# Toy quadcopter, ready to fly

**Who it is for**
- Beginners from about 14, flying indoors and on calm days.
- We sell through retail chains that renew the listing each year on return rates. Crash damage and short flights cause most returns.

**Goals**
- Holds its height by itself with the sticks centred.
- One press on top stops all rotors, whatever the software does.
- Red lights at the nose and green at the tail, seen from below.
- Owners replace what breaks most in play with a small screwdriver.

**Targets**
- 50,000 a year.
- At most 360 x 360 x 85 mm and 120 g, ready to fly.
- 6 minutes of hover per charge, at about 13 W.
- Full lift at least 1.3 times the weight with the cell at 3.7 V.
- Control range 50 m.
- A wall met at 0.5 m/s must not touch the propellers.
- Still flies after a 1 m fall onto a hard floor.
- Used at 5 to 40 °C.

**Must fit**
- Our 2.4 GHz handset.
- Our lithium polymer cell: 3.7 V, 350 mAh, 40 x 20 x 8 mm, 11 g, polarised two-pin plug at 2.0 mm pitch. It swells by up to 0.8 mm with age.
- A camera version on the same body. The camera hooks into two crosswise loops under the belly, 27 mm apart and 8 mm wide inside, and plugs into a four-pin socket at 1.25 mm pitch. It needs a place for one extra switch and 18 mm of clear height under the belly.

**Safety**
- EN 71-1 and EN IEC 62115.
- The cell is reached only with a tool, and the loosened fastener stays with the craft.
- A blocked rotor must not overheat its drive.

**Open**
- Layout, materials, processes and suppliers.

---

**Six minutes from 350 mAh**

The cell sets the drive. Six minutes from 350 mAh allows 3.5 A, or 13 W at 3.7 V. I budget 95 g for the craft, but my parts list adds up to about 108 g, so I size the drive for 108 g. Each of four rotors then lifts 0.108 x 9.81 / 4 = 0.26 N in hover.

The power that goes into moving air falls as the propeller grows. Small 55 mm propellers straight on the motors would be the simplest layout, but for the same lift they need 137 / 55 = 2.5 times the ideal power of 137 mm ones. That would leave less than three minutes. I take 137 mm. With the rotors 116 mm from the centre on an X, neighbours stand 164 mm apart and their tips clear each other by 27 mm.

I estimate that such a propeller hovers at 4,200 rpm on 3.4 mN m. A 7 x 20 mm coreless motor weighs 5 g and gives 0.707 mN m for each ampere over 0.1 A. Through 0.75 ohm it stalls at 4.9 A and 3.4 mN m, so driving this propeller directly it would fall short of hover speed while drawing over four times its rated 1 A. It needs a gear, and the ratio has limits on both sides, at 90% efficiency:

- At 5 to 1, hover takes 3.4 / 4.5 = 0.76 mN m and 1.17 A, over the motor's rated 1 A.
- At 9 to 1, the motor turns at 37,800 rpm and needs about 3.35 V just to hover, while the craft lands at 3.1 V.
- At 7 to 1, hover takes about 0.85 A and 2.9 V. Rated current gives 4.0 mN m at the rotor.

So the pair has 10 and 70 teeth of module 0.3, at 12 mm centres. At 5,500 rpm a rotor lifts 1.7 times its share on 5.7 mN m, and the motor gives 5.8 at 1.4 A. That speed needs about 4 V, which only a fresh cell has. At 3.7 V the rotors reach about 5,200 rpm, or (5,200 / 4,200)² = 1.5 times the weight.

**Keeping 12 mm at 12 mm**

I could seat the motor in one shell and the rotor's bearings in the other. The shells come from different moulds and shrink differently, and the gears only tolerate centres 0.1 mm out. So one nylon carrier in each pod holds the motor and both bushes, and the shells merely clamp it.

The shaft is 2.46 mm stainless steel in oiled bronze bushes, whose outer faces are 12 mm apart. Lift pulls a headed collar against the lower bush. At rest the shaft hangs on an E-clip over the upper one, with 0.3 mm of end float. The acetal gear is pressed on up to the collar. The propeller slides over a flat, which carries the torque and lines up the holes for one M1.4 cross screw.

**A shell in two halves**

At this volume the plastic pieces are injection moulded. The body is two PP shells with 0.8 mm walls, parted on a flat seam 45 mm above the floor. ABS of the same wall would weigh 1.05 / 0.90, or 17% more, and cracks sooner in a crash. All vents and slots shut off along the pull, so the shells need no slides for them.

The tip screws of opposite arms are 261 mm apart. If the shells differ by 0.15% in shrinkage, that is 0.39 mm, or 0.2 mm at each tip. Round sockets would bind, so each 3 mm spigot enters a slot that lies along its arm, 3.1 x 3.4 mm at the tips. Neighbouring tip slots stand at right angles, so the four together still centre the upper shell. Sixteen 1.4 x 6 mm screws from below close the body.

**What touches walls and floors**

Each guard covers the outer 89° of its propeller. A full ring would add about 360 mm of rim at 4 mm², or 1.3 g each and 5 g in all, to cover a side that faces the craft itself. The rim stands 6.7 mm outside the blade tips, and 3.5 mm at its hooked ends, on three spokes that pass below the blades. One screw from above goes through guard and upper shell into the lower shell.

Legs moulded onto the lower shell would deepen its mould and make a broken leg cost the shell. I make two separate PP skids, channels with 0.8 mm walls. Screwed from inside, a bent skid would mean opening the body, which takes 24 screws with those of the guards and propellers. So two screws hold each skid from below, through its feet into bosses in the lower shell. The camera loops are the lowest point of the belly, 20.6 mm above the floor.

**Cell, hatch and wiring**

The cell lies in a bay in the belly, which accepts up to 42 x 21 x 8.9 mm. Foam pads press it against the roof and tail. A loose lid would get lost and a snap lid opens without a tool, so the hatch is hinged and held by an M1.6 screw. The screw's 1.1 mm waist sits in a 1.35 mm hole, narrower than its thread, so it stays in the hatch after 7.4 turns. The hatch carries both camera loops. The accessory socket and a blank pad for the extra switch lie beside it.

The flight board floats on four silicone grommets, which keep the motors' vibration from the gyro. A barometer under open-cell foam senses height. The button works a latch that cuts the supply to the motors without asking the controller. A blocked motor would draw over 4 A; above 1.7 A a comparator drops the same latch.

Motor and lamp leads run through the hollow arms, pinched in forks so that they stay clear while the shell is closed. No wire crosses a moving joint. The bushes are pressed and sintered from bronze powder. Motors, switch, connectors, cell, grommets and screws are bought.

**Building and mending it**

The four drives are built on the bench: pinion on motor, gear on shaft, all into the carrier, then the clip. Skids, lenses, lamp boards, drives and flight board go into the lower shell from above or below. The upper shell closes over them, and guards, propellers, cell and hatch follow. An owner changes a propeller or a guard with one screw; for a guard, the propeller is first turned crosswise to the arm. A skid comes off with its two screws, and the body stays shut.

**Check against the brief**

- Size: met, about 320 x 320 x 75 mm over the guards, of 360 x 360 x 85 allowed.
- Mass: about 108 g on paper, 13 g over my budget; to be weighed. I expect stiffer spokes and a larger cell to add 3 g each, which makes 114 g. That is only 6 g under the limit, too little to call it met on estimates.
- Hover power: 4 x 0.85 A, 0.08 A for lamps and 0.04 A for electronics make 3.52 A, or 13 W. That has no margin, and at 114 g it becomes about 3.7 A, or 13.7 W: missed. Better blades or a lighter craft must save 0.7 W, once I have measured the torque.
- Flight time: narrowly missed. 0.35 / 3.52 gives just under 6 minutes with the cell drained, and the craft lands before that. With a tenth of the charge left, six minutes at 114 g take 3.7 x 0.1 / 0.9 = 0.41 Ah. I see no cheap saving that large, so I ask the buyer: can you supply a cell of about 450 mAh, which leaves a tenth for my guesses, that fits the bay, swelling included?
- Lift: on paper 1.5 times the weight at 3.7 V, against 1.3. It falls to about 1.15 at 3.1 V. At 114 g both are a twentieth lower. The sum leaves out the drop in leads, plugs and main switch; a motor's AWG 28 leads alone add about 0.05 ohm. So 1.3 isn't shown until these are added up, and the leads may have to be thicker.
- Wall at 0.5 m/s: missed. I estimate that the spokes reach the blades at 2.2 N and 3.7 mm, which absorbs 4 mJ; the bump brings ½ x 0.108 x 0.5² = 13.5 mJ. The guards cope with about 0.27 m/s. At 114 g it brings 14.3 mJ, so the spokes must become four times as stiff over the same 3.7 mm, for 16 mJ, by deeper sections that are still to be worked out and tried against a wall, both arm first and nose first, where the hooked ends meet it. That costs mass, and so flight time.
- Fall from 1 m: to be tested. It brings 1.06 J, and I expect a skid to yield from about 13 N at mid-rail, so a flat fall will probably bend one. That need not stop it flying, but crash damage brings returns, so the rails need a deeper section, still to be worked out, before that test.
- 5 to 40 °C: to be tested. Plain PP turns brittle in frost, so this is no winter toy, and it is already less tough at 5 °C: the parts list must name an impact copolymer.
- Range of 50 m: to be tested, with a 31 mm quarter-wave aerial.
- Height hold: to be tested.
- Stop button: met, by the latch.
- Lights: red at the nose and green at the tail, but the skids hide part of each lens from straight below. To be tested by eye.
- Home repair: met for guards, propellers and skids, all unscrewed from outside. Nothing stops an owner from fitting a propeller of the wrong hand, which would push down and flip the craft. Propellers and pods must get matching marks in their moulds.
- Cell: it fits, with 0.9 mm to swell against 0.8. The 0.1 mm left can't be relied on to cover the tolerances of shell, hatch and cell, so I have to add those up and lower the hatch's ribs to suit.
- Camera version: met, with loops 27 mm apart and 8 mm wide inside, the socket, the switch pad and 20.6 mm of clear height against 18.
- Handset: to be tested with the radio.
- Tool access and captive screw: met.
- Blocked rotor: met at full throttle by the comparator, which acts within 0.05 s. At part throttle it relies on the controller, so that is to be tested.
- EN 71-1 and EN IEC 62115: to be tested.
- 50,000 a year: the processes suit it, but cavities, cycle times and the assembly, with 33 screws a craft, are still to be worked out.

The model below still has the weak spokes and the 350 mAh cell. I won't release it for moulds until the spokes are changed, the other changes above are settled and the buyer has answered on the cell.

design.py (build123d, millimetres) builds the pieces and their assembly, and ends with product, the parts list, where each made piece names the folder of its shop programs. Its other words: bodies: what moves as one, the first standing still; joins: how the copies of a body hold; joints: a tree, each at 0 in the pose drawn; after: joints that move first; holds_by: the pair that keeps a setting, or hand, or load; lifted: off the floor for this move; stops: copies that meet at the end of a range; couples: gears, screws, belts and cables; cables: drawn only; order: each copy with the way it comes from, and how far; show: about six seconds of the product at work; comes_out: pulls right out; yearly: how many are made in a year; spec: the ratings, loads, sizes and flows of such a product; turn: leaves its place by turning; drives: what moves each axis; balances: it walks, flies, swims or balances. Part 1 of 2:

FILE: design.py
"""Nincoair Quadrone a geared toy quadcopter with an X shell, four guards and two skids.

The nose is at -x. Pieces of an arm are built with the arm along +X; a station is a distance from the centre along it.
Heights are above the floor.
"""
import functools
import math
from bisect import bisect

from build123d import *


# ---- Layout
ROTOR_AT = 116
ARM_ANGLES = (45, 135, 225, 315)
BLADE_ANGLES = (97, 78, 229, 299)  # rotors 1 and 3 turn clockwise, 2 and 4 anticlockwise
SEAM = 45
WALL = 0.8  # in PP, which is light, bears crashes and fills this wall
DRAFT = 1
RIB_DRAFT = 0.5

# ---- Skin
WAIST = 68
POD_AT, POD_R = 118, 15.2
SEAM_LINE = [(32, 19), (42, 16), (55, 13), (70, 10.1), (82, 9.1), (94, 10.5), (106, 13.6)]  # station, half width
CROWN = [(0, 21), (15, 19.9), (30, 16.8), (45, 13.3), (62, 10.4), (82, 8.7), (100, 9.6), (112, 10.9), (140, 10.9)]  # radius, height over the seam
BELLY = [(0, 22), (15, 22), (27, 21.3), (40, 17.3), (57, 12.6), (72, 8.8), (88, 5.8), (100, 5.5), (140, 5.5)]  # radius, depth under the seam
CROWN_FULL = [(0, 3.2), (50, 3), (90, 2.6), (112, 2.4), (140, 2.4)]  # station, fullness of the section: 2 is an ellipse
FLANK_FULL = [(0, 3.6), (30, 2.8), (55, 2.4), (140, 2.4)]
BAY_FULL = [(0, 6), (15, 5), (38, 2.9), (55, 2.4), (140, 2.4)]  # nose and tail are fuller, round the cell bay
SKIN_LEAN = 0.04
KEEL = SEAM - BELLY[0][1]
LOW, HIGH = KEEL - 4, SEAM + CROWN[0][1] + 2  # clear of the skin

# ---- Screws, all pan head: 1.4 mm thread-forming in plastic, M1.4 in the rotor shafts, a captive M1.6 in the hatch
SMALL, METRIC = 1.4, 1.6
PITCH = {SMALL: 0.3, METRIC: 0.35}  # of the machine screws
PILOT, CLEAR = 1, 1.6  # the pilot is 0.7 d, as PP needs
SHELL_CLEAR = 1.8  # ISO 273 coarse, for the screws that join the two shells
HEAD = {SMALL: (2.7, 1.15), METRIC: (3.2, 1.3)}  # diameter, height
WELL = {SMALL: 3, METRIC: 3.5}
LONG, THROUGH, CROSS_L = 6, 12, 3  # each tapping screw bites with 2.5 d of full thread or more
WASHER_HEAD = (5, 0.4)  # of the board's screws
BOSS_D, PILOT_DEPTHS = 3, (8.5, 7)  # cored nearly to the skin
FLANGE = 1.2  # under a screw's head
LEAD_IN = 0.3  # at the mouths of bores and the ends of pegs
BODY_SCREW, NECK_SCREW, TIP_SCREW = (46.3, 11.3), (95.2, 5.2), 130.5
SPIGOT_L = 0.5  # each upper boss enters its lower one, so that the halves cannot shear
SHELL_SEAT = SEAM - SPIGOT_L - FLANGE
TIP_SPIGOT_TOP, TIP_CORE_D, TIP_CORE_Z = 47.8, 2, 42.2  # at the pod's tip the lower boss rises into the upper one, and takes the guard's screw
SOCKET_W, SOCKET_L, TIP_SOCKET_L = BOSS_D + 0.1, BOSS_D + 0.3, BOSS_D + 0.4  # the spigots' sockets are slots along the arm: one shell may shrink more than the other
SHELL_SCREWS = [(u, side * v) for u, v in (BODY_SCREW, NECK_SCREW) for side in (1, -1)]

# ---- Ribs and vents of both shells
UPPER_RIBS, LOWER_RIBS = (0.14, 0.58), (0.07, 0.66)  # shares of the seam line
RIB_REACH, RIB_END = 3, 1.2  # the lower ribs stand over the seam and locate the upper shell
WIRE_GAP = (42, 53)  # the cross ribs leave these heights free
FORK_GAP, FORK_DEPTH = 1.1, 2.6  # a slot that pinches a pair of leads
MOTOR_FORK, LAMP_FORK, ARM_FORK = (BODY_SCREW[0], -3.2), (BODY_SCREW[0], 3.2), (72, -6.4)
VENT_AT, VENT_PITCH, VENT_W, VENT_SKEW, VENT_STAGGER = 58.7, 2.6, 1.1, 10, 0.25
UPPER_VENT, LOWER_VENT = (9.2, 49.3), (9.3, 41.2)  # inner end off the arm's axis, height of the outer end
WINDOW_AT, WINDOW_L, WINDOW_SILL, WINDOW_SKEW = (103.2, 10.6), 5.5, 47.8, 15

# ---- Drive
MODULE, PINION_TEETH, GEAR_TEETH = 0.3, 10, 70
SHIFT, DEDENDUM, GEAR_BACKLASH, PINION_BACKLASH = 0.3, 1.35, 0.08, 0.02  # the pair still turns with its centres 0.1 out
CENTRES = MODULE * (PINION_TEETH + GEAR_TEETH) / 2
MOTOR_AT = ROTOR_AT - CENTRES
MOTOR_D, MOTOR_L, MOTOR_SHAFT, MOTOR_NOSE, MOTOR_Z = 7, 20, 1, 5.2, 43  # 720 coreless motor
GEAR_PRESS, PINION_PRESS = 0.05, 0.03  # on the diameter, under the shafts' knurls
CRUSH, CRUSH_RIBS, CRUSH_RIB_W = 0.1, 6, 0.8  # ribs grip the bushes and the motor
PINION_Z, PINION_W = MOTOR_Z - MOTOR_NOSE, 3.6  # pressed on a flat anvil until the shaft's end meets it
GEAR_Z, GEAR_W, GEAR_WEB, GEAR_RIM = 38.8, 2, 0.9, 9.1
GEAR_HOLES, GEAR_HOLE_D, GEAR_HOLE_AT = 6, 4.4, 5.8
GEAR_HUB_D, GEAR_HUB_Z = 4.6, 35.8
BUSH_BORE, BUSH_D, BUSH_L, BUSH_EDGE = 2.5, 5, 2, 0.15
SHAFT_D, SHAFT_Z, SHAFT_TOP, KNURL_L = BUSH_BORE - 0.04, 35.4, 62.6, 4
END_FLOAT, THRUST_D, THRUST_T = 0.3, 4, 0.8  # the shaft's collar stops the gear, and bears the lift on the lower bush
CLIP_D, CLIP_T, CLIP_GROOVE = 4.5, 0.5, 1.9  # E-clip to DIN 6799, on which the shaft hangs from the upper bush
FLAT_L, FLAT_DEPTH = 5, 0.3  # it drives the propeller, and lines up the cross holes
CARRIER_Z, TUBE_TOP, TUBE_D, TUBE_BORE = 42.2, 54.2, 6.6, 4.6
BUSH_HEIGHTS = (CARRIER_Z, TUBE_TOP - BUSH_L)
GEAR_HUB_TOP, STEM_Z = CARRIER_Z - END_FLOAT - THRUST_T, TUBE_TOP + CLIP_T + END_FLOAT
SHAFT_L, SHAFT_COLLAR, SHAFT_GROOVE = SHAFT_TOP - SHAFT_Z, GEAR_HUB_TOP - SHAFT_Z, (TUBE_TOP - 0.05 - SHAFT_Z, TUBE_TOP + CLIP_T - SHAFT_Z)
RING_R, RING_W, SOCKET_TOP, SOCKET_HOLE = 11.8, 0.9, 49.5, 4.3
SPOKE_ANGLES, LEDGE_ANGLES, LEDGE_R = (0, 90, 270), (45, 135, 225, 315), 11.1
CARRIER_PIN, PIN_D, POST_D, TAB_W = 96.4, 1.5, 2.8, 3.4
RISER_AT, RISER_FORK_TOP = 99.2, 52  # where the motor's leads stand, in a fork on the carrier

# ---- Pod
TOWER_D, TOWER_TOP, TOWER_EDGE, TOWER_FOOT = 10.6, 64.4, 2, 52
RIDGE_W, RIDGE_TOP, RIDGE_ENDS, RIDGE_R = 3.8, 65.3, (97.4, 107.4), 2.8
SLOT_W, SLOT_FROM, SLOT_SILL, SLOT_FOOT_AT, SLOT_FOOT = 2, 3.6, 52.5, 6.3, (1.6, 3.2)
COLLAR_D, COLLAR_BORE, COLLAR_TOP, COLLAR_BLEND = 7.3, 5.5, 58, 2
CUP_R, CUP_Z, CUP_CORNER, CUP_DRAFT, CUP_EDGE, CUP_HOLE, CUP_BLEND = 13.2, 36.5, 4, 5, 1, 5.6, 1.5
GRILLE_RADII, GRILLE_W, GRILLE_BRIDGE = (5.3, 8.3, 11.2), 1.1, 2.2

# ---- Propeller
PROP_R, PROP_TOP, PROP_HEAD_D, PROP_HEAD_H, STEM_D = 68.5, 74, 6.5, 3, 5
RECESS_D, CROSS_Z = 3.3, 60.3
RECESS_DEPTH, STEM_BORE, CROSS_SEAT = 10, 2.55, 2.1
GUSSET_L, GUSSET_T, GUSSET_Z = 12, 0.9, (67.5, 72.2)
BLADE = [(0.5, -2.9, 13.6, 73.2, 65.2, 1.7), (15, -4.2, 13, 73.2, 65.5, 1.15), (35, -4.9, 9.9, 73.2, 68.2, 0.95),
         (55, -5.4, 6.9, 73.1, 70, 0.85), (70, -5.6, 4.9, 73, 70.8, 0.8)]  # radius; leading and trailing edge across, then high; thickness
CAMBER, BLADE_LAND, BLADE_ROOT, TIP_R = 0.05, 0.7, (2, 2), 4

# ---- Guard
ROOT_AT, ROOT_W, ROOT_Z, ROOT_H, ROOT_BOSS = 122, 3, 50.7, 3.1, 4.4
SIDE_BOSS_H, TIP_BOSS_H = 3.6, 4.8
ROOT_R, GUARD_SEAT = TIP_SCREW - ROOT_AT, ROOT_Z + TIP_BOSS_H - 0.8
ROOT_PEG_D, ROOT_PEG_L, ROOT_PRESS = 2.4, 3.6, 0.1  # pressed in, they hold the root's inboard ends down
GUARD_R, GUARD_SPAN, GUARD_Z, GUARD_TILT, HOOK_R, HOOK_TURN = 76.6, 44.4, 73.7, 8, 3.6, 95
RIM_MID, RIM_END, RIM_H, RIM_EDGE = 2.9, 1.9, 1.9, 0.8
SIDE_SPOKE = 35.3  # where it meets the rim, seen from the rotor
SPOKE = [(0, 0), (2.4, 0.06), (3.9, 0.26), (6, 0.51), (10, 0.72), (18, 0.86), (35, 0.96), (55, 1)]  # back from the rim, share of the drop
SPOKE_WIDE = [(0, 5), (0.02, 3.4), (0.05, 1.9), (0.12, 1.9), (0.3, 2.3), (1, 2.5)]  # share of the length, width: it flares into the rim
SIDE_SPOKE_HIGH = [(0, 1.6), (0.12, 2.2), (0.3, 3), (1, 3.3)]
MIDDLE_SPOKE_HIGH = [(0, 1.6), (0.12, 2.4), (0.3, 3.5), (1, 4.3)]

# ---- Skid
FOOT_AT, FOOT_L, FOOT_W, FOOT_H, FOOT_Z, FOOT_SLOPE = 41.2, 11.2, 6, 3.2, 27, 15
PAD_AT, PAD_L, PAD_W = 42.2, 14, 6.8
FOOT_SCREW, FOOT_PEG, FOOT_BOSS, FOOT_BOSS_Z = 38.7, 44.1, 2.8, 25.4
FOOT_SEAT = 25.1  # the screw goes up through the foot into the shell, so that a skid is changed with the body shut
FOOT_PILOT_TOP = FOOT_SEAT + LONG + 1
PEG_D, PEG_L = 2, 2.8
PEG_TOP = FOOT_Z + PEG_L + 0.5
SKID_WALL = 0.8
SKID_PLAN = [(31, 31), (35, 35.2), (37.8, 39.6), (37.3, 44.5), (33, 48.6), (25, 51), (17, 51), (8, 48.6), (0, 47.3)]
SKID_BACK = [(0, 27.2), (3, 27.9), (5.2, 26.5), (8, 20), (12, 10.8), (16, 5.9), (23, 3.7), (60, 3.7)]  # run along the plan, height
SKID_EDGE = [(0, 24.2), (2, 21.5), (5, 14), (9, 5.6), (13, 1.5), (20, 0), (60, 0)]
SKID_WIDE = [(0, 5.6), (10, 5.2), (25, 4.6), (60, 4.2)]
SKID_RIBS = (0, 25)

# ---- Lens and lamp
LENS_AT, LENS_L, LENS_W, LENS_WALL, LENS_R = 72.5, 31, 9.5, 1.1, 8.5
LENS_CREST = [(-17.5, 31.7), (0, 35), (17.5, 39.2)]  # from its middle, height
LENS_RIM, LENS_PINS, LENS_SEAT, LENS_END = 2.9, 18.2, 41, 1.7
LAMP_L, LAMP_W, LAMP_T, LAMP_CORNER, LAMP_PADS, LAMP_PITCH = 41, 4.6, 0.8, 1, -11, 2
LAMP_TOP, LAMP_POSTS, LAMP_POST = LENS_SEAT + LENS_WALL + LAMP_T, (56.6, 88), (2.2, 1.2)

# ---- Bay, hatch and cell
BAY_FRONT, BAY_HALF, BAY_ROOF, GAP = -22.6, 12.9, 33.8, 0.2
HINGE, HINGE_D, HINGE_L, HATCH_NOSE, HATCH_SWING = (-19.6, 25.7), 2.2, 2.4, 1.5, 100
HINGE_EYE, HINGE_LEDGE = HINGE_D + 0.3, 14  # the open hatch is bowed until its pins pass the ledges
RAIL_W, RAIL_TOP = 1, 27.6  # they stiffen the hatch's edges from end to end
HORN_TIP, HORN_AT, HORN_W, HORN_Z = -23.8, 11.8, 1.4, 25.2  # the rails end in horns, which lie on sills while it is shut
ROOF_WINDOWS, ROOF_WINDOW = (-10.5, 10.5), (11, 17)  # they lighten the roof
ROOF_HOLE = 5  # where the sprue is drilled out
HATCH_HALF = BAY_HALF - GAP
LUG_AT, LUG_L, LUG_W, LUG_T, LUG_TOP = 3.6, 4.4, 1.1, 1.1, 24.4
NOTCHES = [(5.3, 8.6, LUG_TOP), (-18.7, 7, LUG_TOP + 0.4)]  # beside the lugs and the hinge: middle, length, ceiling
HATCH_SCREW, HATCH_TOP = 30.5, BAY_ROOF - GAP
NECK_D, NECK_L, KEEPER_D, KEEPER_T, PARK_D = 1.1, 3.5, 1.35, 0.9, 2  # the screw's waist stays in a hole that is smaller than its thread
HATCH_SEAT, HATCH_SCREW_LIFT = HATCH_TOP - NECK_L, NECK_L - KEEPER_T
INSERT_HOLE, INSERT_KNURL, INSERT_L, INSERT_BOSS = 2.6, 3, 3, 5.4  # heat-set insert M1.6: its knurls melt 0.2 a side into the hole's wall
INSERT_FLOOR = HATCH_TOP + INSERT_L + 1
HATCH_RIBS, HATCH_RIB_L, HATCH_RIB_TOP = 6, 32, 24.9  # they leave the cell 0.9 to swell
BRIDGES, BRIDGE_L, BRIDGE_W, BRIDGE_H, BRIDGE_SPAN = (-7.5, 19.5), 16, 2.6, 2.4, 8
BLANK_AT, BLANK, BLANK_Z, BLANK_HOLE = (16, -21), (9, 4.4), 22.4, 2.8
DIMPLE_AT, DIMPLE_D, DIMPLE_Z = (2.5, -18), 5, 24.3
CELL, CELL_TAIL, CELL_PLAY = (40, 20, 8), 21.2, 0.5  # the bay takes a pouch of up to 42 x 21 x 8.9
CELL_AT, CELL_Z = CELL_TAIL - CELL[0] / 2, BAY_ROOF - CELL[2]
CELL_RIBS, CELL_RIB_W, CELL_RIB_Z = (-11.9, 10), 1.2, 29.5
FOAM_PRESS, FOAM_CORNER = 0.4, 0.5  # two foam pads hold the cell to the bay's roof and tail
NOSE_PAD, NOSE_TONGUE, NOSE_PAD_AT = (5, 14, 5), (3, 10), BAY_FRONT + GAP  # its tongue is pressed through a window in the roof
HATCH_PAD, HATCH_PAD_AT = (10, 2 * HATCH_RIBS - WALL + FOAM_PRESS, 3), 4  # it is pressed in between four ribs
CELL_SOCKET, CELL_PLUG, CELL_FLOOR, CELL_PITCH = (5.9, 4.5, 6), (4.7, 3.3, 6), 2, 2  # battery connector, two pins at 2.0 mm
CONNECTOR_AT, CONNECTOR_Z, CONNECTOR_L = 24.7, 29.6, CELL_FLOOR + CELL_PLUG[2]  # stowed across the bay's tail
LEAD_WAY, LEAD_NOTCH = (-8, 11.1), 2.8  # where the board's lead rises through the roof
TIE_BAND, TIE_HEAD = (1.8, 0.8), (3.4, 3, 3.4)  # a cable tie over the notch takes the pull on that lead
WIRE, POWER_WIRE = 0.6, 1.2  # AWG 28 and AWG 24 with thin insulation
PORT_AT, PORT, PORT_Z = (-7, -16), (6.8, 3.2, 4.2), 23.2  # 1.25 mm socket, four pins
PORT_EAR, PORT_EAR_W, PORT_EAR_Z = 0.5, 1.2, 2

# ---- Flight board and button
BOARD, BOARD_T, BOARD_CORNER, BOARD_Z, BOARD_HOLE = 36, 0.8, 2, 44, 4
BOARD_SCREWS = [(x, y) for x in (14.6, -14.6) for y in (11, -11)]
BOARD_TOP = BOARD_Z + BOARD_T
DAMPER_BORE, DAMPER_D, DAMPER_T, DAMPER_SQUEEZE = 3, 6, 1.5, 0.15  # a grommet: the board touches nothing but silicone
BOARD_POST, BOARD_SHOULDER, STUD_TOP = 4.6, BOARD_Z - DAMPER_T + DAMPER_SQUEEZE, BOARD_TOP + DAMPER_T - DAMPER_SQUEEZE  # the screw stops on the stud
BOARD_PILOT_FLOOR = STUD_TOP - LONG - 1
LEAD_SOCKET, LEAD_PLUG, LEAD_PITCH, LEAD_FLOOR = (4.25, 3.2, 4.2), (3.2, 2.2, 4.4), 1.25, 1.2  # Molex PicoBlade, two pins
WIDE_SOCKET, WIDE_PLUG = ((size[0] + 2 * LEAD_PITCH, *size[1:]) for size in (LEAD_SOCKET, LEAD_PLUG))  # the same with four pins
MOTOR_SOCKET, LAMP_SOCKET, PORT_SOCKET = (8.4, 15.3), (2.8, 15.3), (PORT_AT[0], -5)
CELL_PADS, AERIAL_PAD = (16, 2.1), (-15.4, 0)
AERIAL_D, AERIAL = 0.8, [(0, 0, 0), (0, 0, 4), (-8.6, 0, 4), (-8.6, 20.5, 4)]  # 31 mm, a quarter wave at 2.4 GHz
BARO_AT, FOAM_D, FOAM_T = (9.4, 4.6), 9.6, 2
BARO_WINDOW, BARO_RING_T = 3.6, 1.5  # room round and over the sensor, which is 2 x 2.5 x 0.95
SWITCH, SWITCH_H, PLUNGER_D, PLUNGER_H, STROKE = 6, 3.5, 3.5, 17, 0.3  # 6 x 6 x 17 tactile switch
BUTTON_D, BUTTON_TOP, BUTTON_DISH = 12.3, 66.2, 8
BUTTON_FLANGE, BUTTON_FLANGE_Z, BUTTON_WALL = BUTTON_D + 2, 62.4, 1.2
BUTTON_STEM, BUTTON_GRIP, BUTTON_CRUSH = 5.6, 2.8, 0.06  # a ribbed socket holds it on the switch's plunger until the shell shuts it in
BUTTON_PLAY = 0.5  # over the flange, so that no stack of tolerances holds the switch down
SLEEVE_Z = BUTTON_FLANGE_Z + BUTTON_PLAY

ADD, CUT, KEEP = Mode.ADD, Mode.SUBTRACT, Mode.INTERSECT
ON_BASE = (Align.CENTER, Align.CENTER, Align.MIN)


def tan(degrees):
    return math.tan(math.radians(degrees))


def peg(d, z0, z1, taper=0, mode=ADD):
    """A round feature at each current location: d across at z0, narrowing toward z1 (a negative taper widens it)."""
    ends = [d / 2, d / 2 - abs(z1 - z0) * tan(taper)]
    with Locations((0, 0, min(z0, z1))):
        if taper:
            Cone(*(ends if z1 > z0 else ends[::-1]), abs(z1 - z0), rotation=(0, 0, 70), align=ON_BASE, mode=mode)
        else:
            Cylinder(d / 2, abs(z1 - z0), rotation=(0, 0, 70), align=ON_BASE, mode=mode)


def mouth(d, z, way, mode=CUT):
    """The lead-in of a bore, d across, that runs from z upward (way 1) or downward (-1)."""
    peg(d + 2 * LEAD_IN * tan(35), z, z + way * (LEAD_IN + 0.05), 35, mode)


def sides(builder):
    return builder.faces() - builder.faces().filter_by(Plane.XY)


def pad(length, width, z0, z1, taper=0, mode=ADD, corner=0, turn=0):
    """The same for a rectangle, with its corners rounded if asked."""
    with BuildSketch(Plane.XY.offset(z0)) as plan:
        if corner >= width / 2:
            SlotOverall(length, width)
        elif corner:
            RectangleRounded(length, width, corner)
        else:
            Rectangle(length, width)
    with BuildPart() as block:
        extrude(plan.sketch, abs(z1 - z0), dir=(0, 0, math.copysign(1, z1 - z0)))
        if taper:
            draft(sides(block), Plane((0, 0, z0), z_dir=(0, 0, z1 - z0)), taper)
    add(block.part, rotation=(0, 0, turn), mode=mode)


def ease(rows, x):
    """A value on the smooth curve through rows of (x, value), which never overshoots them."""
    rates = [(b[1] - a[1]) / (b[0] - a[0]) for a, b in zip(rows, rows[1:])]
    slopes = [0, *(2 * p * q / (p + q) if p * q > 0 else 0 for p, q in zip(rates, rates[1:])), 0]
    k = min(max(bisect([r[0] for r in rows], x) - 1, 0), len(rows) - 2)
    (x0, a), (x1, b) = rows[k:k + 2]
    h = x1 - x0
    t = min(max((x - x0) / h, 0), 1)
    return (1 + 2 * t) * (1 - t) ** 2 * a + t * (1 - t) ** 2 * h * slopes[k] + t * t * (3 - 2 * t) * b + t * t * (t - 1) * h * slopes[k + 1]


def curve(points, start, end):
    """A spline through the points, which sets off and arrives in the given directions."""
    return Edge.make_spline(points, tangents=[Vector(start).normalized(), Vector(end).normalized()], scale=False)


def full_arc(share, fullness):
    """Across and up on a quarter superellipse, from its crest (share 0) to its rim (1)."""
    s, c = math.sin(share * math.pi / 2), abs(math.cos(share * math.pi / 2))
    size = (s ** fullness + c ** fullness) ** (1 / fullness)
    return s / size, c / size


# ================================================================ Skin
@functools.cache
def seam_line():
    """One side of an arm in plan, from the waist to the pod."""
    waist = WAIST / 2 / math.sqrt(2)
    return curve([(waist, waist), *SEAM_LINE, (POD_AT, POD_R)], (1, -1), (1, 0))


def on_seam(shares):
    """Places on both sides of an arm's seam, with X pointing inward."""
    spots = [(seam_line() @ share, seam_line() % share) for share in shares]
    return [Location((p.X, side * p.Y), side * (math.degrees(math.atan2(t.Y, t.X)) - 90)) for p, t in spots for side in (1, -1)]


def skin_point(side, fullness, along, across):
    """Sections run from the arm's spine to the seam; near the waist they fan out from the centre."""
    rim = seam_line() @ along
    spine = Vector(rim.X * (1 - math.exp(-0.5 * along - (along / 0.16) ** 2)), 0)
    out, up = full_arc(across, ease(fullness, spine.X))
    plan = spine + (rim - spine) * out * (1 - SKIN_LEAN * up)
    return Vector(plan.X, plan.Y, SEAM + side * up * ease(CROWN if side > 0 else BELLY, plan.length))


def skin_section(side, fullness, along, depth, steps=12, e=1e-4):
    """The section from crest to seam, moved inward by depth."""
    at = functools.partial(skin_point, side, fullness)
    points = []
    for k in range(steps + 1):
        across = k / steps
        run = at(min(along + e, 1), across) - at(max(along - e, 0), across)
        fall = at(along, min(across + e, 1)) - at(along, across - e) if k else Vector(0, 1, 0)
        n = run.cross(fall)
        if along == 0:
            n = Vector((n.X + n.Y) / 2, (n.X + n.Y) / 2, n.Z) if k else Vector(0, 0, 1)
        if along == 1:
            n = Vector(0, n.Y, n.Z)
        p = at(along, across) - n.normalized() * depth * side
        points.append(p if k < steps else Vector(p.X, p.Y, SEAM))
    return Edge.make_spline(points, parameters=list(range(steps + 1)))


@functools.cache
def skin(side, depth=0, steps=30):
    """One arm with its quarter of the body, above the seam (side 1) or below it (-1), as a solid."""
    left, right = (CROWN_FULL, CROWN_FULL) if side > 0 else (FLANK_FULL, BAY_FULL)
    shares = [(k / steps + 1) * k / steps / 2 for k in range(steps + 1)]
    halves = [(skin_section(side, left, s, depth), skin_section(side, right, s, depth).mirror(Plane.XZ)) for s in shares]
    flanks = Shell.make_loft([Wire([a.reversed(), b]) for a, b in halves]).faces()
    nose = [Face.revolve(edge, 90, Axis((POD_AT, 0, 0), (0, 0, turn))) for edge, turn in zip(halves[-1], (-1, 1))]
    centre = Vector(0, 0, SEAM)
    spokes = [Edge.make_line(edge @ 1, centre) for edge in halves[0]]
    cheeks = [Face(Wire([edge, spoke, Edge.make_line(centre, edge @ 0)])) for edge, spoke in zip(halves[0], spokes)]
    rim = [edge for face in (*flanks, *nose) for edge in face.edges() if abs((edge @ 0.5).Z - SEAM) < 1e-4]
    return Solid(Shell([*flanks, *nose, *cheeks, Face(Wire(rim + spokes))]))


def four_arms(arm):
    """The quarter laid on the diagonal and mirrored both ways, knitted along its cut faces."""
    faces = arm.rotate(Axis.Z, ARM_ANGLES[0]).faces()
    kept = [face for face in faces if face.geom_type != GeomType.PLANE or min(abs(face.center().X), abs(face.center().Y)) > 1e-4]
    half = kept + [face.mirror(Plane.YZ) for face in kept]
    return Solid(Shell(half + [face.rotate(Axis.Z, 180) for face in half]))


def vents(inner_end, z0, z1):
    """Three slots in each flank, shut off along the mould's pull."""
    reach = 8
    for side in (1, -1):
        with Locations(*[Location((VENT_AT + k * VENT_PITCH, side * (inner_end - k * VENT_STAGGER)), side * (90 + VENT_SKEW)) for k in (-1, 0, 1)]):
            with Locations((reach / 2, 0)):
                pad(reach, VENT_W, z0, z1, -2, CUT, corner=VENT_W)


# ================================================================ Upper shell
@functools.cache
def tower(inset=0):
    """The motor tower, with a ridge for the leads over its top and down its inboard side."""
    with BuildPart() as can:
        with Locations((MOTOR_AT, 0)):
            peg(TOWER_D - 2 * inset, TOWER_TOP - inset, TOWER_FOOT - inset, -1.5)
        fillet(can.faces().sort_by(Axis.Z)[-1].edges(), TOWER_EDGE - inset)
    with BuildPart() as ridge:
        with Locations((sum(RIDGE_ENDS) / 2, 0)):
            pad(RIDGE_ENDS[1] - RIDGE_ENDS[0] - 2 * inset, RIDGE_W - 2 * inset, RIDGE_TOP - inset, TOWER_FOOT - inset, -DRAFT)
        fillet(ridge.faces().sort_by(Axis.Z)[-1].edges().filter_by(Axis.Y), RIDGE_R - inset)
        add(can.part)
    return ridge.part


def collar():
    """It stands round the propeller's stem, and flares into the pod."""
    r, foot = COLLAR_D / 2, TUBE_TOP + 0.7
    with BuildPart() as neck:
        with BuildSketch(Plane.XZ) as section:
            rim = r + COLLAR_BLEND + 0.3
            Polygon((0, TUBE_TOP), (rim, TUBE_TOP), (rim, foot), (r + (COLLAR_TOP - foot) * tan(3), foot), (r, COLLAR_TOP), (0, COLLAR_TOP), align=None)
            fillet(section.vertices().group_by(Axis.Y)[1].sort_by(Axis.X)[0], COLLAR_BLEND)
        revolve(axis=Axis.Z)
    return neck.part.rotate(Axis.Z, 70)


@functools.cache
def terrace(grow=0):
    """The step at the pod's tip on which the guard's root lies."""
    floor, top, reach = ROOT_Z - grow, ROOT_Z + 8, 20
    with BuildPart() as step:
        with Locations((ROOT_AT + reach / 2 - grow, 0)):
            pad(reach, 2 * reach, floor, top, -3)
        with Locations((ROOT_AT, 0)):
            peg(2 * (ROOT_R - GAP - grow) - ROOT_W, floor, top, 3, CUT)
        with Locations((ROOT_AT, ROOT_R), (ROOT_AT, -ROOT_R)):
            peg(ROOT_BOSS + 2 * (GAP + grow), floor, top, -3)
        with Locations((TIP_SCREW, 0)):
            peg(ROOT_BOSS + 2 * (GAP + grow), floor, top, -3)
    return step.part


@functools.cache
def upper_hull():
    """A quarter of the upper shell's outside, with all that is sunk into it from above."""
    with BuildPart() as arm:
        add(skin(1))
        add(tower())
        with Locations((ROTOR_AT, 0)):
            add(collar())
            peg(COLLAR_BORE, TUBE_TOP - 1, HIGH, -DRAFT, CUT)
        with Locations((MOTOR_AT, 0)):
            with PolarLocations((SLOT_FROM + SLOT_FOOT_AT) / 2, 4, 45):
                pad(SLOT_FOOT_AT - SLOT_FROM, SLOT_W, SLOT_SILL, HIGH, -DRAFT, CUT, corner=0.6)
            with PolarLocations(SLOT_FOOT_AT, 4, 45):
                pad(*SLOT_FOOT, SLOT_SILL, HIGH, -DRAFT, CUT, corner=0.6)
        add(terrace(), mode=CUT)
        with Locations((TIP_SCREW, 0)):
            peg(ROOT_BOSS, ROOT_Z, SEAM + 1, -DRAFT)  # a full seat under the guard's boss
        with Locations((ROOT_AT, ROOT_R), (ROOT_AT, -ROOT_R)):
            peg(ROOT_PEG_D - ROOT_PRESS, ROOT_Z, ROOT_Z - ROOT_PEG_L - 1, 0, CUT)
            mouth(ROOT_PEG_D - ROOT_PRESS, ROOT_Z, -1)
        for side in (1, -1):
            with Locations(Location((WINDOW_AT[0], side * WINDOW_AT[1]), side * WINDOW_SKEW)), Locations((0, side * 2)):
                pad(WINDOW_L, 4, WINDOW_SILL, TUBE_TOP, -2, CUT, corner=0.6)
        vents(*UPPER_VENT, SEAM + 14)
    return arm.part


@functools.cache
def upper_room():
    """Its hollow, less the bosses and ribs that stand in it"""
    with BuildPart() as arm:
        add(skin(1, WALL))
        add(tower(WALL))
        add(terrace(WALL), mode=CUT)
        with Locations((ROTOR_AT, 0)):
            peg(TUBE_D + GAP + 2 * WALL, TUBE_TOP - 0.8, COLLAR_TOP, -DRAFT, CUT)  # a socket that centres and holds down the carrier's tube
            peg(TUBE_D + GAP, TUBE_TOP, TUBE_TOP - 0.9, -5)
        with Locations(*SHELL_SCREWS):
            peg(BOSS_D, SEAM, HIGH, -RIB_DRAFT, CUT)
        with Locations((TIP_SCREW + 1, 0)):
            pad(TIP_SOCKET_L + 2 * WALL + 2, BOSS_D + 2 * WALL, SEAM, ROOT_Z, -RIB_DRAFT, CUT, corner=BOSS_D + 2 * WALL)
        with Locations((ROOT_AT, ROOT_R), (ROOT_AT, -ROOT_R)):
            peg(ROOT_PEG_D + 2 * WALL, ROOT_Z - ROOT_PEG_L, ROOT_Z, -DRAFT, CUT)
        with Locations((BODY_SCREW[0], 0)):
            pad(WALL, 2 * BODY_SCREW[1], WIRE_GAP[1], HIGH, -RIB_DRAFT, CUT)
        with Locations(*[(u, math.copysign(abs(v) + 3, v)) for u, v in SHELL_SCREWS], (ROTOR_AT, RING_R + 1.8), (ROTOR_AT, -RING_R - 1.8)):
            pad(WALL, 6, SEAM, HIGH, -RIB_DRAFT, CUT)  # these tie the bosses to the wall, and hold the carrier's ring down
        with Locations(*on_seam(UPPER_RIBS)):
            pad(2 * RIB_REACH, WALL, SEAM, HIGH, -RIB_DRAFT, CUT)
        for (u, v), depth in zip((BODY_SCREW, NECK_SCREW), PILOT_DEPTHS):
            with Locations((u, v), (u, -v)):
                peg(PILOT, SEAM, SEAM + depth, RIB_DRAFT)
        with Locations((TIP_SCREW, 0)):
            pad(TIP_SOCKET_L, SOCKET_W, SEAM, TIP_SPIGOT_TOP + 0.1, DRAFT, corner=SOCKET_W)
            peg(SHELL_CLEAR, TIP_SPIGOT_TOP, ROOT_Z + 1)
    return arm.part


def lamp_posts():
    """Two posts in each arm, which hold lamp board and lens down on their pins"""
    with BuildPart() as posts:
        for station in LAMP_POSTS:
            with Locations((station, 0)):
                pad(*LAMP_POST, LAMP_TOP, SEAM + ease(CROWN, station) - WALL / 2, -RIB_DRAFT)
    return posts.part


def spigots():
    """The ends of the screw bosses, under the seam"""
    with BuildPart() as ends:
        with Locations(*SHELL_SCREWS):
            peg(BOSS_D, SEAM, SEAM - SPIGOT_L, 5)
            peg(PILOT, SEAM, SEAM - SPIGOT_L, 0, CUT)
            mouth(PILOT, SEAM - SPIGOT_L, 1)
    return ends.part


@functools.cache
def button_sleeve():
    """It guides the button, and stops its flange"""
    with BuildPart() as sleeve:
        peg(BUTTON_D + 2 * (GAP + WALL), SLEEVE_Z, SEAM + ease(CROWN, BUTTON_D / 2 + WALL) - WALL / 2, -DRAFT)
    return sleeve.part


@functools.cache
def button_hole():
    with BuildPart() as hole:
        peg(BUTTON_D + 2 * GAP, SLEEVE_Z, BUTTON_TOP + 1, -RIB_DRAFT)
        mouth(BUTTON_D + 2 * GAP, SLEEVE_Z, 1, ADD)
    return hole.part


def make_upper_shell():
    with BuildPart() as arm:
        add(upper_hull())
        add(upper_room(), mode=CUT)
        add([lamp_posts(), spigots()])
    with BuildPart() as shell:
        add(four_arms(arm.part))
        add(button_sleeve())
        add(button_hole(), mode=CUT)
    return shell.part


# ================================================================ Lower shell
@functools.cache
def cup(inset=0):
    """The gear cup: round, with a square corner inboard that makes room for the pinion."""
    r = CUP_R - inset
    with BuildPart() as well:
        with BuildSketch(Plane.XY.offset(CUP_Z + inset)) as plan:
            with BuildLine():
                corner = Polyline((-r / math.sqrt(2), r / math.sqrt(2)), (-r * math.sqrt(2), 0), (-r / math.sqrt(2), -r / math.sqrt(2)))
                ThreePointArc(corner @ 1, (r, 0), corner @ 0)
            make_face()
            fillet(plan.vertices().sort_by(Axis.X)[0], CUP_CORNER - inset)
        extrude(amount=SEAM - 1 - CUP_Z - inset, dir=(0, 0, 1))
        draft(sides(well), Plane.XY.offset(CUP_Z + inset), -CUP_DRAFT)
        if not inset:
            fillet(well.faces().sort_by(Axis.Z)[0].edges(), CUP_EDGE)
    return Pos(ROTOR_AT, 0) * well.part


def foot_plane(drop=0):
    """The sloping face on which a skid's foot sits."""
    return Plane((FOOT_AT, 0, FOOT_Z - drop), x_dir=(1, 0, tan(FOOT_SLOPE)), z_dir=(-tan(FOOT_SLOPE), 0, 1))


@functools.cache
def foot_block(grow, top, bottom):
    """A foot's outline, grown, between two slopes that lie these depths under the shell's pad."""
    with BuildPart() as block:
        with Locations((FOOT_AT, 0)):
            pad(FOOT_L + 2 * grow, FOOT_W + 2 * grow, FOOT_Z - 6, FOOT_Z + 6, DRAFT, corner=FOOT_W)
        split(bisect_by=foot_plane(top), keep=Keep.BOTTOM)
        split(bisect_by=foot_plane(bottom), keep=Keep.TOP)
    return block.part


@functools.cache
def lower_hull():
    """A quarter of the lower shell's outside, with all that is sunk into it from below."""
    with BuildPart() as arm:
        add(skin(-1))
        add(cup())
        fillet(new_edges(skin(-1), cup(), combined=arm.part), CUP_BLEND)
        with Locations((PAD_AT, 0)):
            pad(PAD_L, PAD_W, FOOT_Z - 3, FOOT_Z + 5, -DRAFT, corner=PAD_W)
        with Locations(foot_plane()):
            Box(PAD_L + 6, 2 * PAD_W, 6, align=(Align.CENTER, Align.CENTER, Align.MAX), mode=CUT)
        with Locations((FOOT_SCREW, 0)):
            peg(PILOT, FOOT_PILOT_TOP, LOW, 0, CUT)
        with Locations((FOOT_PEG, 0)):
            peg(PEG_D + GAP, LOW, FOOT_Z + PEG_L + 1, 0, CUT)
        with BuildSketch(Plane.XY.offset(CUP_Z - 1)) as grille:
            with Locations((ROTOR_AT, 0)):
                Circle(CUP_HOLE / 2)
                for r in GRILLE_RADII:
                    half = 45 - math.degrees(math.asin((GRILLE_BRIDGE + GRILLE_W) / 2 / r))
                    with PolarLocations(0, 4):
                        SlotArc(Edge.make_circle(r, start_angle=-half, end_angle=half), GRILLE_W)
        extrude(grille.sketch, WALL + 1.3, dir=(0, 0, 1), mode=CUT)
        with Locations((LENS_AT, 0)):
            pad(LENS_L + 0.3, LENS_W + 0.3, LOW, LENS_SEAT + 1, 0, CUT, corner=LENS_W)
        vents(*LOWER_VENT, LOW + 10)
        with Locations(*SHELL_SCREWS):
            peg(WELL[SMALL], SHELL_SEAT, LOW + 10, -RIB_DRAFT, CUT)
            peg(SHELL_CLEAR, SHELL_SEAT, SEAM - SPIGOT_L, 0, CUT)
        with Locations((TIP_SCREW, 0)):
            peg(TIP_CORE_D, TIP_CORE_Z, LOW + 10, -DRAFT, CUT)
    return arm.part


@functools.cache
def lower_room():
    """Its hollow, less the bosses, posts and ribs that stand in it"""
    with BuildPart() as arm:
        add(skin(-1, WALL))
        add(cup(WALL))
        with Locations(*SHELL_SCREWS):
            peg(WELL[SMALL] + 2 * WALL, SEAM, LOW, -RIB_DRAFT, CUT)
        with Locations(*[(BODY_SCREW[0], side * (BODY_SCREW[1] + 3)) for side in (1, -1)]):
            pad(WALL, 6, SEAM, LOW, -RIB_DRAFT, CUT)
        with Locations((TIP_SCREW + 1, 0)):
            pad(BOSS_D + 2.6, BOSS_D + 0.6, SEAM, LOW, -RIB_DRAFT, CUT, corner=BOSS_D)
        with Locations((TIP_SCREW, 0)):
            peg(PILOT, SEAM, TIP_CORE_Z)
        with Locations((BODY_SCREW[0], 0)):
            pad(WALL, 2 * BODY_SCREW[1], WIRE_GAP[0], LOW, -RIB_DRAFT, CUT)
        with Locations(*SHELL_SCREWS):
            pad(SOCKET_L, SOCKET_W, SEAM - SPIGOT_L, SEAM, -5, corner=SOCKET_W)
        with Locations((ARM_FORK[0], ARM_FORK[1] + FORK_GAP / 2 + WALL - 3)):
            pad(WALL, 6, SEAM, LOW, -RIB_DRAFT, CUT)
        for place, top in ((MOTOR_FORK, WIRE_GAP[0]), (LAMP_FORK, WIRE_GAP[0]), (ARM_FORK, SEAM)):
            with Locations(place):
                pad(2, FORK_GAP, top - FORK_DEPTH, top)
                pad(2, FORK_GAP, top - 0.6, top, -20)
        with Locations(*on_seam(LOWER_RIBS)):
            pad(2 * RIB_REACH, WALL, SEAM, LOW, -RIB_DRAFT, CUT)
        with Locations((FOOT_SCREW, 0)):
            peg(BOSS_D, FOOT_PILOT_TOP + WALL, LOW, -RIB_DRAFT, CUT)
        with Locations((FOOT_PEG, 0)):
            peg(PEG_D + 0.1 + 2 * WALL, FOOT_Z + PEG_L + 1 + WALL, LOW, -DRAFT, CUT)
        with Locations((LENS_AT - LENS_PINS, 0), (LENS_AT + LENS_PINS, 0)):
            peg(POST_D - 0.4, LENS_SEAT, LOW, -RIB_DRAFT, CUT)
            peg(PIN_D - GAP, LENS_SEAT, LAMP_TOP + 0.4, 0, CUT)
            peg(PIN_D - GAP, LAMP_TOP + 0.4, LAMP_TOP + 0.8, 30, CUT)
        with Locations((CARRIER_PIN, 0)):
            peg(POST_D, CARRIER_Z, LOW, -RIB_DRAFT, CUT)
            peg(PIN_D, CARRIER_Z, SEAM - 1, 3, CUT)
        with Locations((ROTOR_AT, 0)), Locations(*[Rot(0, 0, a) for a in LEDGE_ANGLES]):
            with Locations((LEDGE_R + 2, 0)):
                pad(4, WALL + 0.4, CARRIER_Z, LOW, -RIB_DRAFT, CUT)
            with Locations((RING_R + 0.1 + 2, 0)):
                pad(4, WALL, CARRIER_Z, SEAM - 0.5, 3, CUT)
    return arm.part


@functools.cache
def rib_ends():
    """What stands over the seam and locates the upper shell"""
    with BuildPart() as ends:
        with Locations((TIP_SCREW, 0)):
            peg(BOSS_D, SEAM, TIP_SPIGOT_TOP - LEAD_IN, DRAFT)
            peg(BOSS_D - 0.1, TIP_SPIGOT_TOP - LEAD_IN, TIP_SPIGOT_TOP, 30)
            peg(PILOT, SEAM, TIP_SPIGOT_TOP, 0, CUT)
            mouth(PILOT, TIP_SPIGOT_TOP, -1)
        with Locations(*on_seam(LOWER_RIBS)), Locations(((RIB_REACH + WALL + 0.15) / 2, 0)):
            pad(RIB_REACH - WALL - 0.15, WALL, SEAM, SEAM + RIB_END, 5)
    return ends.part


@functools.cache
def board_posts():
    """They stand on the bay's roof, each with a stud for its grommet"""
    with BuildPart() as posts:
        with Locations(*BOARD_SCREWS):
            peg(BOARD_POST, BOARD_SHOULDER, BAY_ROOF, -RIB_DRAFT)
            peg(DAMPER_BORE, BOARD_SHOULDER, STUD_TOP, DRAFT)
            peg(PILOT, STUD_TOP, BOARD_PILOT_FLOOR, 0, CUT)
            mouth(PILOT, STUD_TOP, -1)
    return posts.part


@functools.cache
def bay_outside():
    """The cell bay's walls and roof with the hinge's eyes and the socket's collar, as they stand in the shell"""
    with BuildPart() as house:
        with Locations((BAY_FRONT - WALL + WAIST / 2, 0)):
            pad(WAIST - 0.4, 2 * (BAY_HALF + WALL) - 0.4, BAY_ROOF + WALL, LOW, -DRAFT)
        with Locations((HATCH_SCREW + 2, 0)):
            pad(INSERT_BOSS + 4, INSERT_BOSS, INSERT_FLOOR + WALL, BAY_ROOF, -DRAFT, corner=INSERT_BOSS)
        with Locations(*[(HINGE[0], side * (HATCH_HALF + HINGE_L - 0.4)) for side in (1, -1)]):
            pad(HINGE_EYE + 2 * WALL + 0.2, 3.2, HINGE[1] + HINGE_EYE / 2 + WALL, LOW, -DRAFT)
        with Locations(PORT_AT):
            pad(PORT[0] + GAP + 2 * WALL, PORT[1] + 2 * WALL + 0.4, PORT_Z + PORT[2] + WALL, LOW, -DRAFT)
        with Locations(DIMPLE_AT):
            peg(DIMPLE_D + 2 * WALL, DIMPLE_Z + WALL, LOW, -DRAFT)
    return house.part

@functools.cache
def bay_inside():
    """All that is sunk into the belly from below: the bay less the cell's ribs, the hatch's notches and the socket's pocket."""
    lean, beside = (BAY_ROOF - HINGE[1] + 2) * tan(DRAFT), CELL[1] / 2 + CELL_PLAY
    with BuildPart() as pocket:
        with Locations((BAY_FRONT + WAIST / 2, 0)):
            pad(WAIST - 2 * lean, 2 * (BAY_HALF - lean), BAY_ROOF, LOW, -DRAFT)
        with Locations(*[(x, side * (beside + 2)) for x in CELL_RIBS for side in (1, -1)]):
            pad(4, CELL_RIB_W, CELL_RIB_Z, BAY_ROOF, -RIB_DRAFT, CUT, corner=CELL_RIB_W, turn=90)  # round-nosed; the leads lie under these
        with Locations(*[(x, 0) for x in CELL_RIBS]):
            pad(4, 2 * (beside + 1), CELL_RIB_Z, CELL_RIB_Z + 2, 30)  # their lead-in
        with Locations((CELL_TAIL + 0.55, 0)):
            pad(1, CELL[1] * 0.7, CELL_Z - GAP, BAY_ROOF, -RIB_DRAFT, CUT)  # it parts the pouch from the connector
        with Locations((CELL_TAIL - 1, 0)):
            pad(2 + 2 * (LEAD_IN + 0.05), CELL[1], CELL_Z - GAP, CELL_Z + 1, 20)  # its lead-in
        with Locations(*[(CELL_TAIL + 1.6, side * (CONNECTOR_L / 2 + GAP + WALL / 2)) for side in (1, -1)]):
            pad(2, WALL, CELL_Z + 3, BAY_ROOF, -RIB_DRAFT, CUT)  # the connector lies between these
        with Locations((CONNECTOR_AT, 0)):
            pad(CELL_SOCKET[1] + 1, WALL, CONNECTOR_Z + CELL_SOCKET[0] / 2 + GAP, BAY_ROOF, -RIB_DRAFT, CUT)
            with Locations(((CELL_SOCKET[1] + WALL) / 2 + GAP, 0)), GridLocations(0, CONNECTOR_L - 1, 1, 2):
                pad(WALL, 1.2, CELL_Z + 3, BAY_ROOF, -RIB_DRAFT, CUT)
        with Locations(*BOARD_SCREWS):
            peg(BOARD_POST - 2 * WALL - GAP, BAY_ROOF, BOARD_PILOT_FLOOR - WALL, DRAFT)  # cores the board's posts
        with Locations(*[(HINGE[0], side * (HINGE_LEDGE - 1)) for side in (1, -1)]):
            pad(HINGE_EYE, 2, LOW, HINGE[1] + HINGE_EYE / 2)
        for x, length, ceiling in NOTCHES:
            with Locations(*[(x, side * (HINGE_LEDGE - 1)) for side in (1, -1)]):
                pad(length, 2, LOW, ceiling)
        with Locations((HATCH_SCREW, 0)):
            peg(INSERT_HOLE + 2 * WALL, HATCH_TOP, BAY_ROOF, -DRAFT, CUT)
            peg(INSERT_HOLE, LOW, INSERT_FLOOR)
        with Locations(DIMPLE_AT):
            peg(DIMPLE_D - 2, DIMPLE_Z, KEEL - 0.2, -45)
        with Locations(BLANK_AT):
            peg(BLANK_HOLE, BLANK_Z - 0.5, BLANK_Z + 3.2, RIB_DRAFT)
        with Locations(PORT_AT):  # 1.25 mm socket for the camera version
            pad(PORT[0] + GAP, PORT[1] + GAP, LOW, PORT_Z + PORT[2])
    return pocket.part


@functools.cache
def bay_slots():
    """What is sunk into the bay from above: the ledges and sills of the hatch and the socket, the roof's windows and the leads' ways"""
    with BuildPart() as slots:
        with Locations(*[(HINGE[0], side * (HINGE_LEDGE + 0.7)) for side in (1, -1)]):
            pad(HINGE_EYE + 0.1, 1.5, HINGE[1] - HINGE_EYE / 2, HINGE[1] + HINGE_EYE / 2 + WALL + 0.2, -2)
        with Locations(*[(HORN_TIP + 0.6, side * HORN_AT) for side in (1, -1)]):
            pad(2, HORN_W + 0.5, HORN_Z - 0.1, BAY_ROOF + 2, -DRAFT)
        with Locations(*[(x, 0) for x in ROOF_WINDOWS]):
            pad(*ROOF_WINDOW, BAY_ROOF, BAY_ROOF + 2, -3, corner=2)
        with Locations((NOSE_PAD_AT + NOSE_PAD[2] / 2, 0)):
            pad(NOSE_PAD[2] - FOAM_PRESS, NOSE_TONGUE[1] - FOAM_PRESS, BAY_ROOF, BAY_ROOF + 2, -3, corner=0.3)
        with Locations((LEAD_WAY[0], LEAD_WAY[1] - 1.6)):
            pad(LEAD_NOTCH, 4.8, BAY_ROOF, BAY_ROOF + 1.5, -3, corner=0.6)
        with Locations(PORT_AT):
            pad(PORT[0] + 1, PORT_EAR_W + 2 * GAP, PORT_Z + PORT[2], PORT_Z + PORT[2] + WALL + 1)
            pad(WIDE_PLUG[0] + GAP, WIDE_PLUG[1] + 0.5, PORT_Z + PORT[2], PORT_Z + PORT[2] + WALL + 1)  # the lead's plug goes up through this
            with GridLocations(PORT[0] + 2, 0, 2, 1):
                pad(2, PORT_EAR_W + 2 * GAP, PORT_Z + PORT_EAR_Z - 0.1, PORT_Z + PORT[2] + WALL + 1)
    return slots.part


@functools.cache
def switch_blank():
    """The pad for the camera version's switch, which stays empty."""
    with BuildPart() as blank:
        with Locations(BLANK_AT):
            pad(*BLANK, BLANK_Z, BLANK_Z + 4.8, -3, corner=0.5)
    return blank.part


@functools.cache
def belly(depth):
    """The middle of the lower skin as a solid, this far under the outside."""
    with BuildPart() as quarter:
        add(skin(-1, depth), rotation=(0, 0, ARM_ANGLES[0]))
        pad(WAIST + 12, WAIST - 12, LOW, SEAM, 0, KEEP)
        mirror(about=Plane.YZ)
        mirror(about=Plane.XZ)
    return quarter.part


def make_lower_shell():
    with BuildPart() as arm:
        add(lower_hull())
        add(lower_room(), mode=CUT)
        add(rib_ends())
    with BuildPart() as house:
        add(bay_outside())
        add(belly(WALL / 2), mode=KEEP)
    with BuildPart() as blank:
        add(switch_blank())
        add(belly(WALL / 2), mode=CUT)
    with BuildPart() as shell:
        add(four_arms(arm.part))
        add([house.part, blank.part, board_posts()])
        add([bay_inside(), bay_slots()], mode=CUT)
        peg(ROOF_HOLE, BAY_ROOF - 1, BAY_ROOF + WALL + 1, 0, CUT)
    return shell.part


# ================================================================ Hatch
def hatch_outline():
    """The strip of the belly from the hinge to the tail."""
    with BuildPart() as strip:
        with Locations((HINGE[0] - HATCH_NOSE + WAIST / 2, 0)):
            pad(WAIST, 2 * HATCH_HALF, LOW, HATCH_TOP, DRAFT)
    return strip.part


def bridges():
    """Two loops, which carry the camera of the other version."""
    with BuildPart() as loops:
        with Locations(*[(x, 0) for x in BRIDGES]):
            pad(BRIDGE_W, BRIDGE_L, KEEL - BRIDGE_H / 2, KEEL + 0.8, -3, corner=0.8)
            pad(BRIDGE_W - 0.4, BRIDGE_SPAN + 3, KEEL - BRIDGE_H, KEEL, -3, corner=0.6)
    return loops.part


def bridge_windows():
    with BuildPart() as windows:
        with Locations(*[(x, 0) for x in BRIDGES]):
            pad(BRIDGE_W + 0.8, BRIDGE_SPAN, KEEL - BRIDGE_H + 1.1, KEEL + 2, -3)
    return windows.part


def hatch_room():
    with BuildPart() as room:
        add(belly(WALL))
        with Locations((HATCH_SCREW + 2, 0)):
            pad(WELL[METRIC] + 2 * WALL + 4, WELL[METRIC] + 2 * WALL, BAY_ROOF, LOW, -DRAFT, CUT, corner=WELL[METRIC])
        with Locations((0, HATCH_RIBS), (0, -HATCH_RIBS)):
            pad(HATCH_RIB_L, WALL, HATCH_RIB_TOP, LOW, -DRAFT, CUT)
        with Locations((HATCH_PAD_AT, 0)), GridLocations(HATCH_PAD[0] - FOAM_PRESS + WALL, 0, 2, 1):
            pad(WALL, 2 * HATCH_RIBS, HATCH_RIB_TOP, LOW, -DRAFT, CUT)
        with Locations((0, HATCH_HALF), (0, -HATCH_HALF)):
            pad(WAIST + 4, 2 * RAIL_W, RAIL_TOP, LOW, -DRAFT, CUT)
        with Locations((HATCH_SCREW, 0)):
            peg(PARK_D, HATCH_SEAT + KEEPER_T, BAY_ROOF, -DRAFT)  # the thread draws back into this
    return room.part


def hatch_fittings():
    """Horns and hinge pins on their blocks, and the lugs that bear on the shell."""
    block_end = HINGE[0] + HINGE_D
    with BuildPart() as fittings:
        with Locations(*[(HINGE[0] + 0.45, side * HORN_AT) for side in (1, -1)]):
            pad(HINGE_D + 1.3, HORN_W, HINGE[1] - 1.8, HORN_Z)
        with Locations(*[((HORN_TIP + block_end) / 2, side * HORN_AT) for side in (1, -1)]):
            pad(block_end - HORN_TIP, HORN_W, HORN_Z, RAIL_TOP)
        with Locations(*[(HINGE[0], side * (HATCH_HALF + HINGE_L / 2 - 0.25), HINGE[1]) for side in (1, -1)]):
            Cylinder(HINGE_D / 2, HINGE_L + 0.5, rotation=(90, 0, 0))
        with Locations(*[(LUG_AT, side * (HATCH_HALF + LUG_W / 2 - 0.5)) for side in (1, -1)]):
            pad(LUG_L, LUG_W + 1, LUG_TOP - LUG_T, LUG_TOP)
    return fittings.part


def hatch_screw_hole():
    with BuildPart() as hole:
        with Locations((HATCH_SCREW, 0)):
            peg(WELL[METRIC], HATCH_SEAT, LOW, -RIB_DRAFT)
            peg(KEEPER_D, HATCH_SEAT, HATCH_SEAT + KEEPER_T)
            mouth(KEEPER_D, HATCH_SEAT, 1, ADD)
    return hole.part


def make_hatch():
    with BuildPart() as hatch:
        add(belly(0))
        add(hatch_outline(), mode=KEEP)
        add(bridges())
        add([hatch_room(), bridge_windows()], mode=CUT)
        add(hatch_fittings())
        add(hatch_screw_hole(), mode=CUT)
    return hatch.part


# ================================================================ Button and lens
def make_button():
    plunger_top, ceiling = BOARD_TOP + PLUNGER_H, BUTTON_TOP - 0.2 - BUTTON_WALL
    with BuildPart() as button:
        peg(BUTTON_D, BUTTON_FLANGE_Z, BUTTON_TOP, DRAFT)
        fillet(button.edges().sort_by(Axis.Z)[-1], 0.6)
        peg(BUTTON_FLANGE, BUTTON_FLANGE_Z - BUTTON_WALL, BUTTON_FLANGE_Z)
        peg(BUTTON_DISH, BUTTON_TOP - 0.2, BUTTON_TOP + 1, -30, CUT)
        peg(BUTTON_D - 2 * BUTTON_WALL, BUTTON_FLANGE_Z - BUTTON_WALL, ceiling, DRAFT, CUT)
        peg(BUTTON_STEM, plunger_top - BUTTON_GRIP, ceiling, -RIB_DRAFT)
        add(ribbed_seat(PLUNGER_D, plunger_top - BUTTON_GRIP, plunger_top, BUTTON_CRUSH), mode=CUT)
        peg(PLUNGER_D - 1, plunger_top, ceiling, DRAFT, CUT)
    return button.part


@functools.cache
def lens_body(depth):
    """The lens as a solid up to its tabs, this far under its outside."""
    with BuildPart() as body:
        for x, crest in LENS_CREST:
            with BuildSketch(Plane.YZ.offset(x)):
                with Locations((0, crest + LENS_R)):
                    Circle(LENS_R - depth * 1.03)
        loft()
        pad(LENS_L - 2 * depth, LENS_W - 2 * depth, LENS_SEAT + LENS_WALL, LENS_CREST[0][1] - 1, DRAFT, KEEP, corner=LENS_W)
    return body.part


@functools.cache
def lens_scoop(half_width=LENS_W):
    """What is taken from the lens's sides, so that only its ends rise to the tabs."""
    reach, top = LENS_L / 2 - LENS_END, LENS_SEAT + 4
    (x0, z0), _, (x1, z1) = LENS_CREST
    rim = [(x, z0 + (z1 - z0) * (x - x0) / (x1 - x0) + LENS_RIM) for x in (-reach, reach)]
    with BuildPart() as scoop:
        with BuildSketch(Plane.XZ):
            Polygon(*rim, (reach + 0.1, top), (-reach - 0.4, top), align=None)
        extrude(amount=half_width, both=True)
    return scoop.part


def lens_tabs():
    """They lie on the lower shell's pins, under the lamp board"""
    with BuildPart() as tabs:
        with Locations(*[(end * (LENS_PINS - 0.8), 0) for end in (1, -1)]):
            pad(TAB_W + 2.4, TAB_W, LENS_SEAT, LENS_SEAT + LENS_WALL, corner=1)
        with Locations((LENS_PINS, 0), (-LENS_PINS, 0)):
            peg(PIN_D, LENS_SEAT, LENS_SEAT + LENS_WALL, 0, CUT)
    return tabs.part


def make_lens():
    with BuildPart() as lens:
        add([lens_body(0), lens_tabs()])
        add(lens_body(LENS_WALL), mode=CUT)
        add(lens_scoop(), mode=CUT)
    return lens.part


# ================================================================ Skid
@functools.cache
def skid_stations(steps=44):
    """Upright planes along half a skid, each with its run from the foot."""
    plan = curve(SKID_PLAN, (1, 1), (-1, 0))
    shares = [(k / steps + 0.4) * k / steps / 1.4 for k in range(steps + 1)]
    return [(s * plan.length, Plane(plan @ s, x_dir=Vector(0, 0, 1).cross(plan % s), z_dir=plan % s)) for s in shares]


def skid_back(run, depth):
    """The height of the channel's back, this far under its outside."""
    return min(ease(SKID_BACK, run + depth * math.sin(a)) - depth * math.cos(a) for a in (k * math.pi / 60 for k in range(-30, 31)))


def skid_arch(run, plane, depth=0):
    half, edge = ease(SKID_WIDE, run) / 2 - depth, ease(SKID_EDGE, run) - depth
    rise = skid_back(run, depth) - edge
    arc = [(k, *full_arc(abs(k) / 6, 3)) for k in range(-6, 7)]
    points = [plane.from_local_coords((math.copysign(half * out * (1 - 0.1 * up), k), edge + rise * up)) for k, out, up in arc]
    return Edge.make_spline(points, parameters=list(range(len(points))))


def skid_body(depth=0):
    """Leg and half the rail: arches open downward, lofted along the plan."""
    arches = [skid_arch(run, plane, depth) for run, plane in skid_stations()]
    return Solid.make_loft([Wire([arch, Edge.make_line(arch @ 1, arch @ 0)]) for arch in arches])


@functools.cache
def skid_foot():
    with BuildPart() as foot:
        add(foot_block(0, 0, FOOT_H))
        with Locations((FOOT_PEG, 0)):
            peg(PEG_D, FOOT_Z, PEG_TOP, DRAFT)
    return foot.part.rotate(Axis.Z, ARM_ANGLES[0])


@functools.cache
def skid_channel():
    """The hollow of foot, leg and rail, less its bosses and ribs."""
    diagonal = Rot(0, 0, ARM_ANGLES[0])
    with BuildPart() as channel:
        add(skid_body(SKID_WALL))
        add(diagonal * foot_block(-SKID_WALL, SKID_WALL, FOOT_H + 0.5))
        with Locations(diagonal):
            with Locations((FOOT_SCREW, 0)):
                peg(FOOT_BOSS, FOOT_SEAT, FOOT_Z + 2, -DRAFT, CUT)
                peg(CLEAR, FOOT_SEAT - 0.1, FOOT_Z + 2)
            with Locations((FOOT_PEG, 0)):
                peg(FOOT_BOSS, FOOT_BOSS_Z, FOOT_Z + 2, -DRAFT, CUT)
                peg(1.1, FOOT_BOSS_Z - 0.1, FOOT_Z - 0.2)
        with Locations(*[(x, SKID_PLAN[-2][1]) for x in SKID_RIBS]):
            pad(SKID_WALL, 12, 0.4, 6, -RIB_DRAFT, CUT)
    return channel.part


def make_skid():
    with BuildPart() as skid:
        add(skid_body())
        add(skid_foot())
        add(skid_channel(), mode=CUT)
        mirror(about=Plane.YZ)
    return skid.part


# ================================================================ Guard
def rim_plane():
    """The rim lies in a plane that rises outward; its origin is the rim's centre."""
    outward = Vector(1, 0, tan(GUARD_TILT)).normalized()
    return Plane(Vector(ROTOR_AT + GUARD_R, 0, GUARD_Z) - outward * GUARD_R, x_dir=outward, z_dir=(-outward.Z, 0, outward.X))


def polar(r, degrees):
    return Vector(r * math.cos(math.radians(degrees)), r * math.sin(math.radians(degrees)))
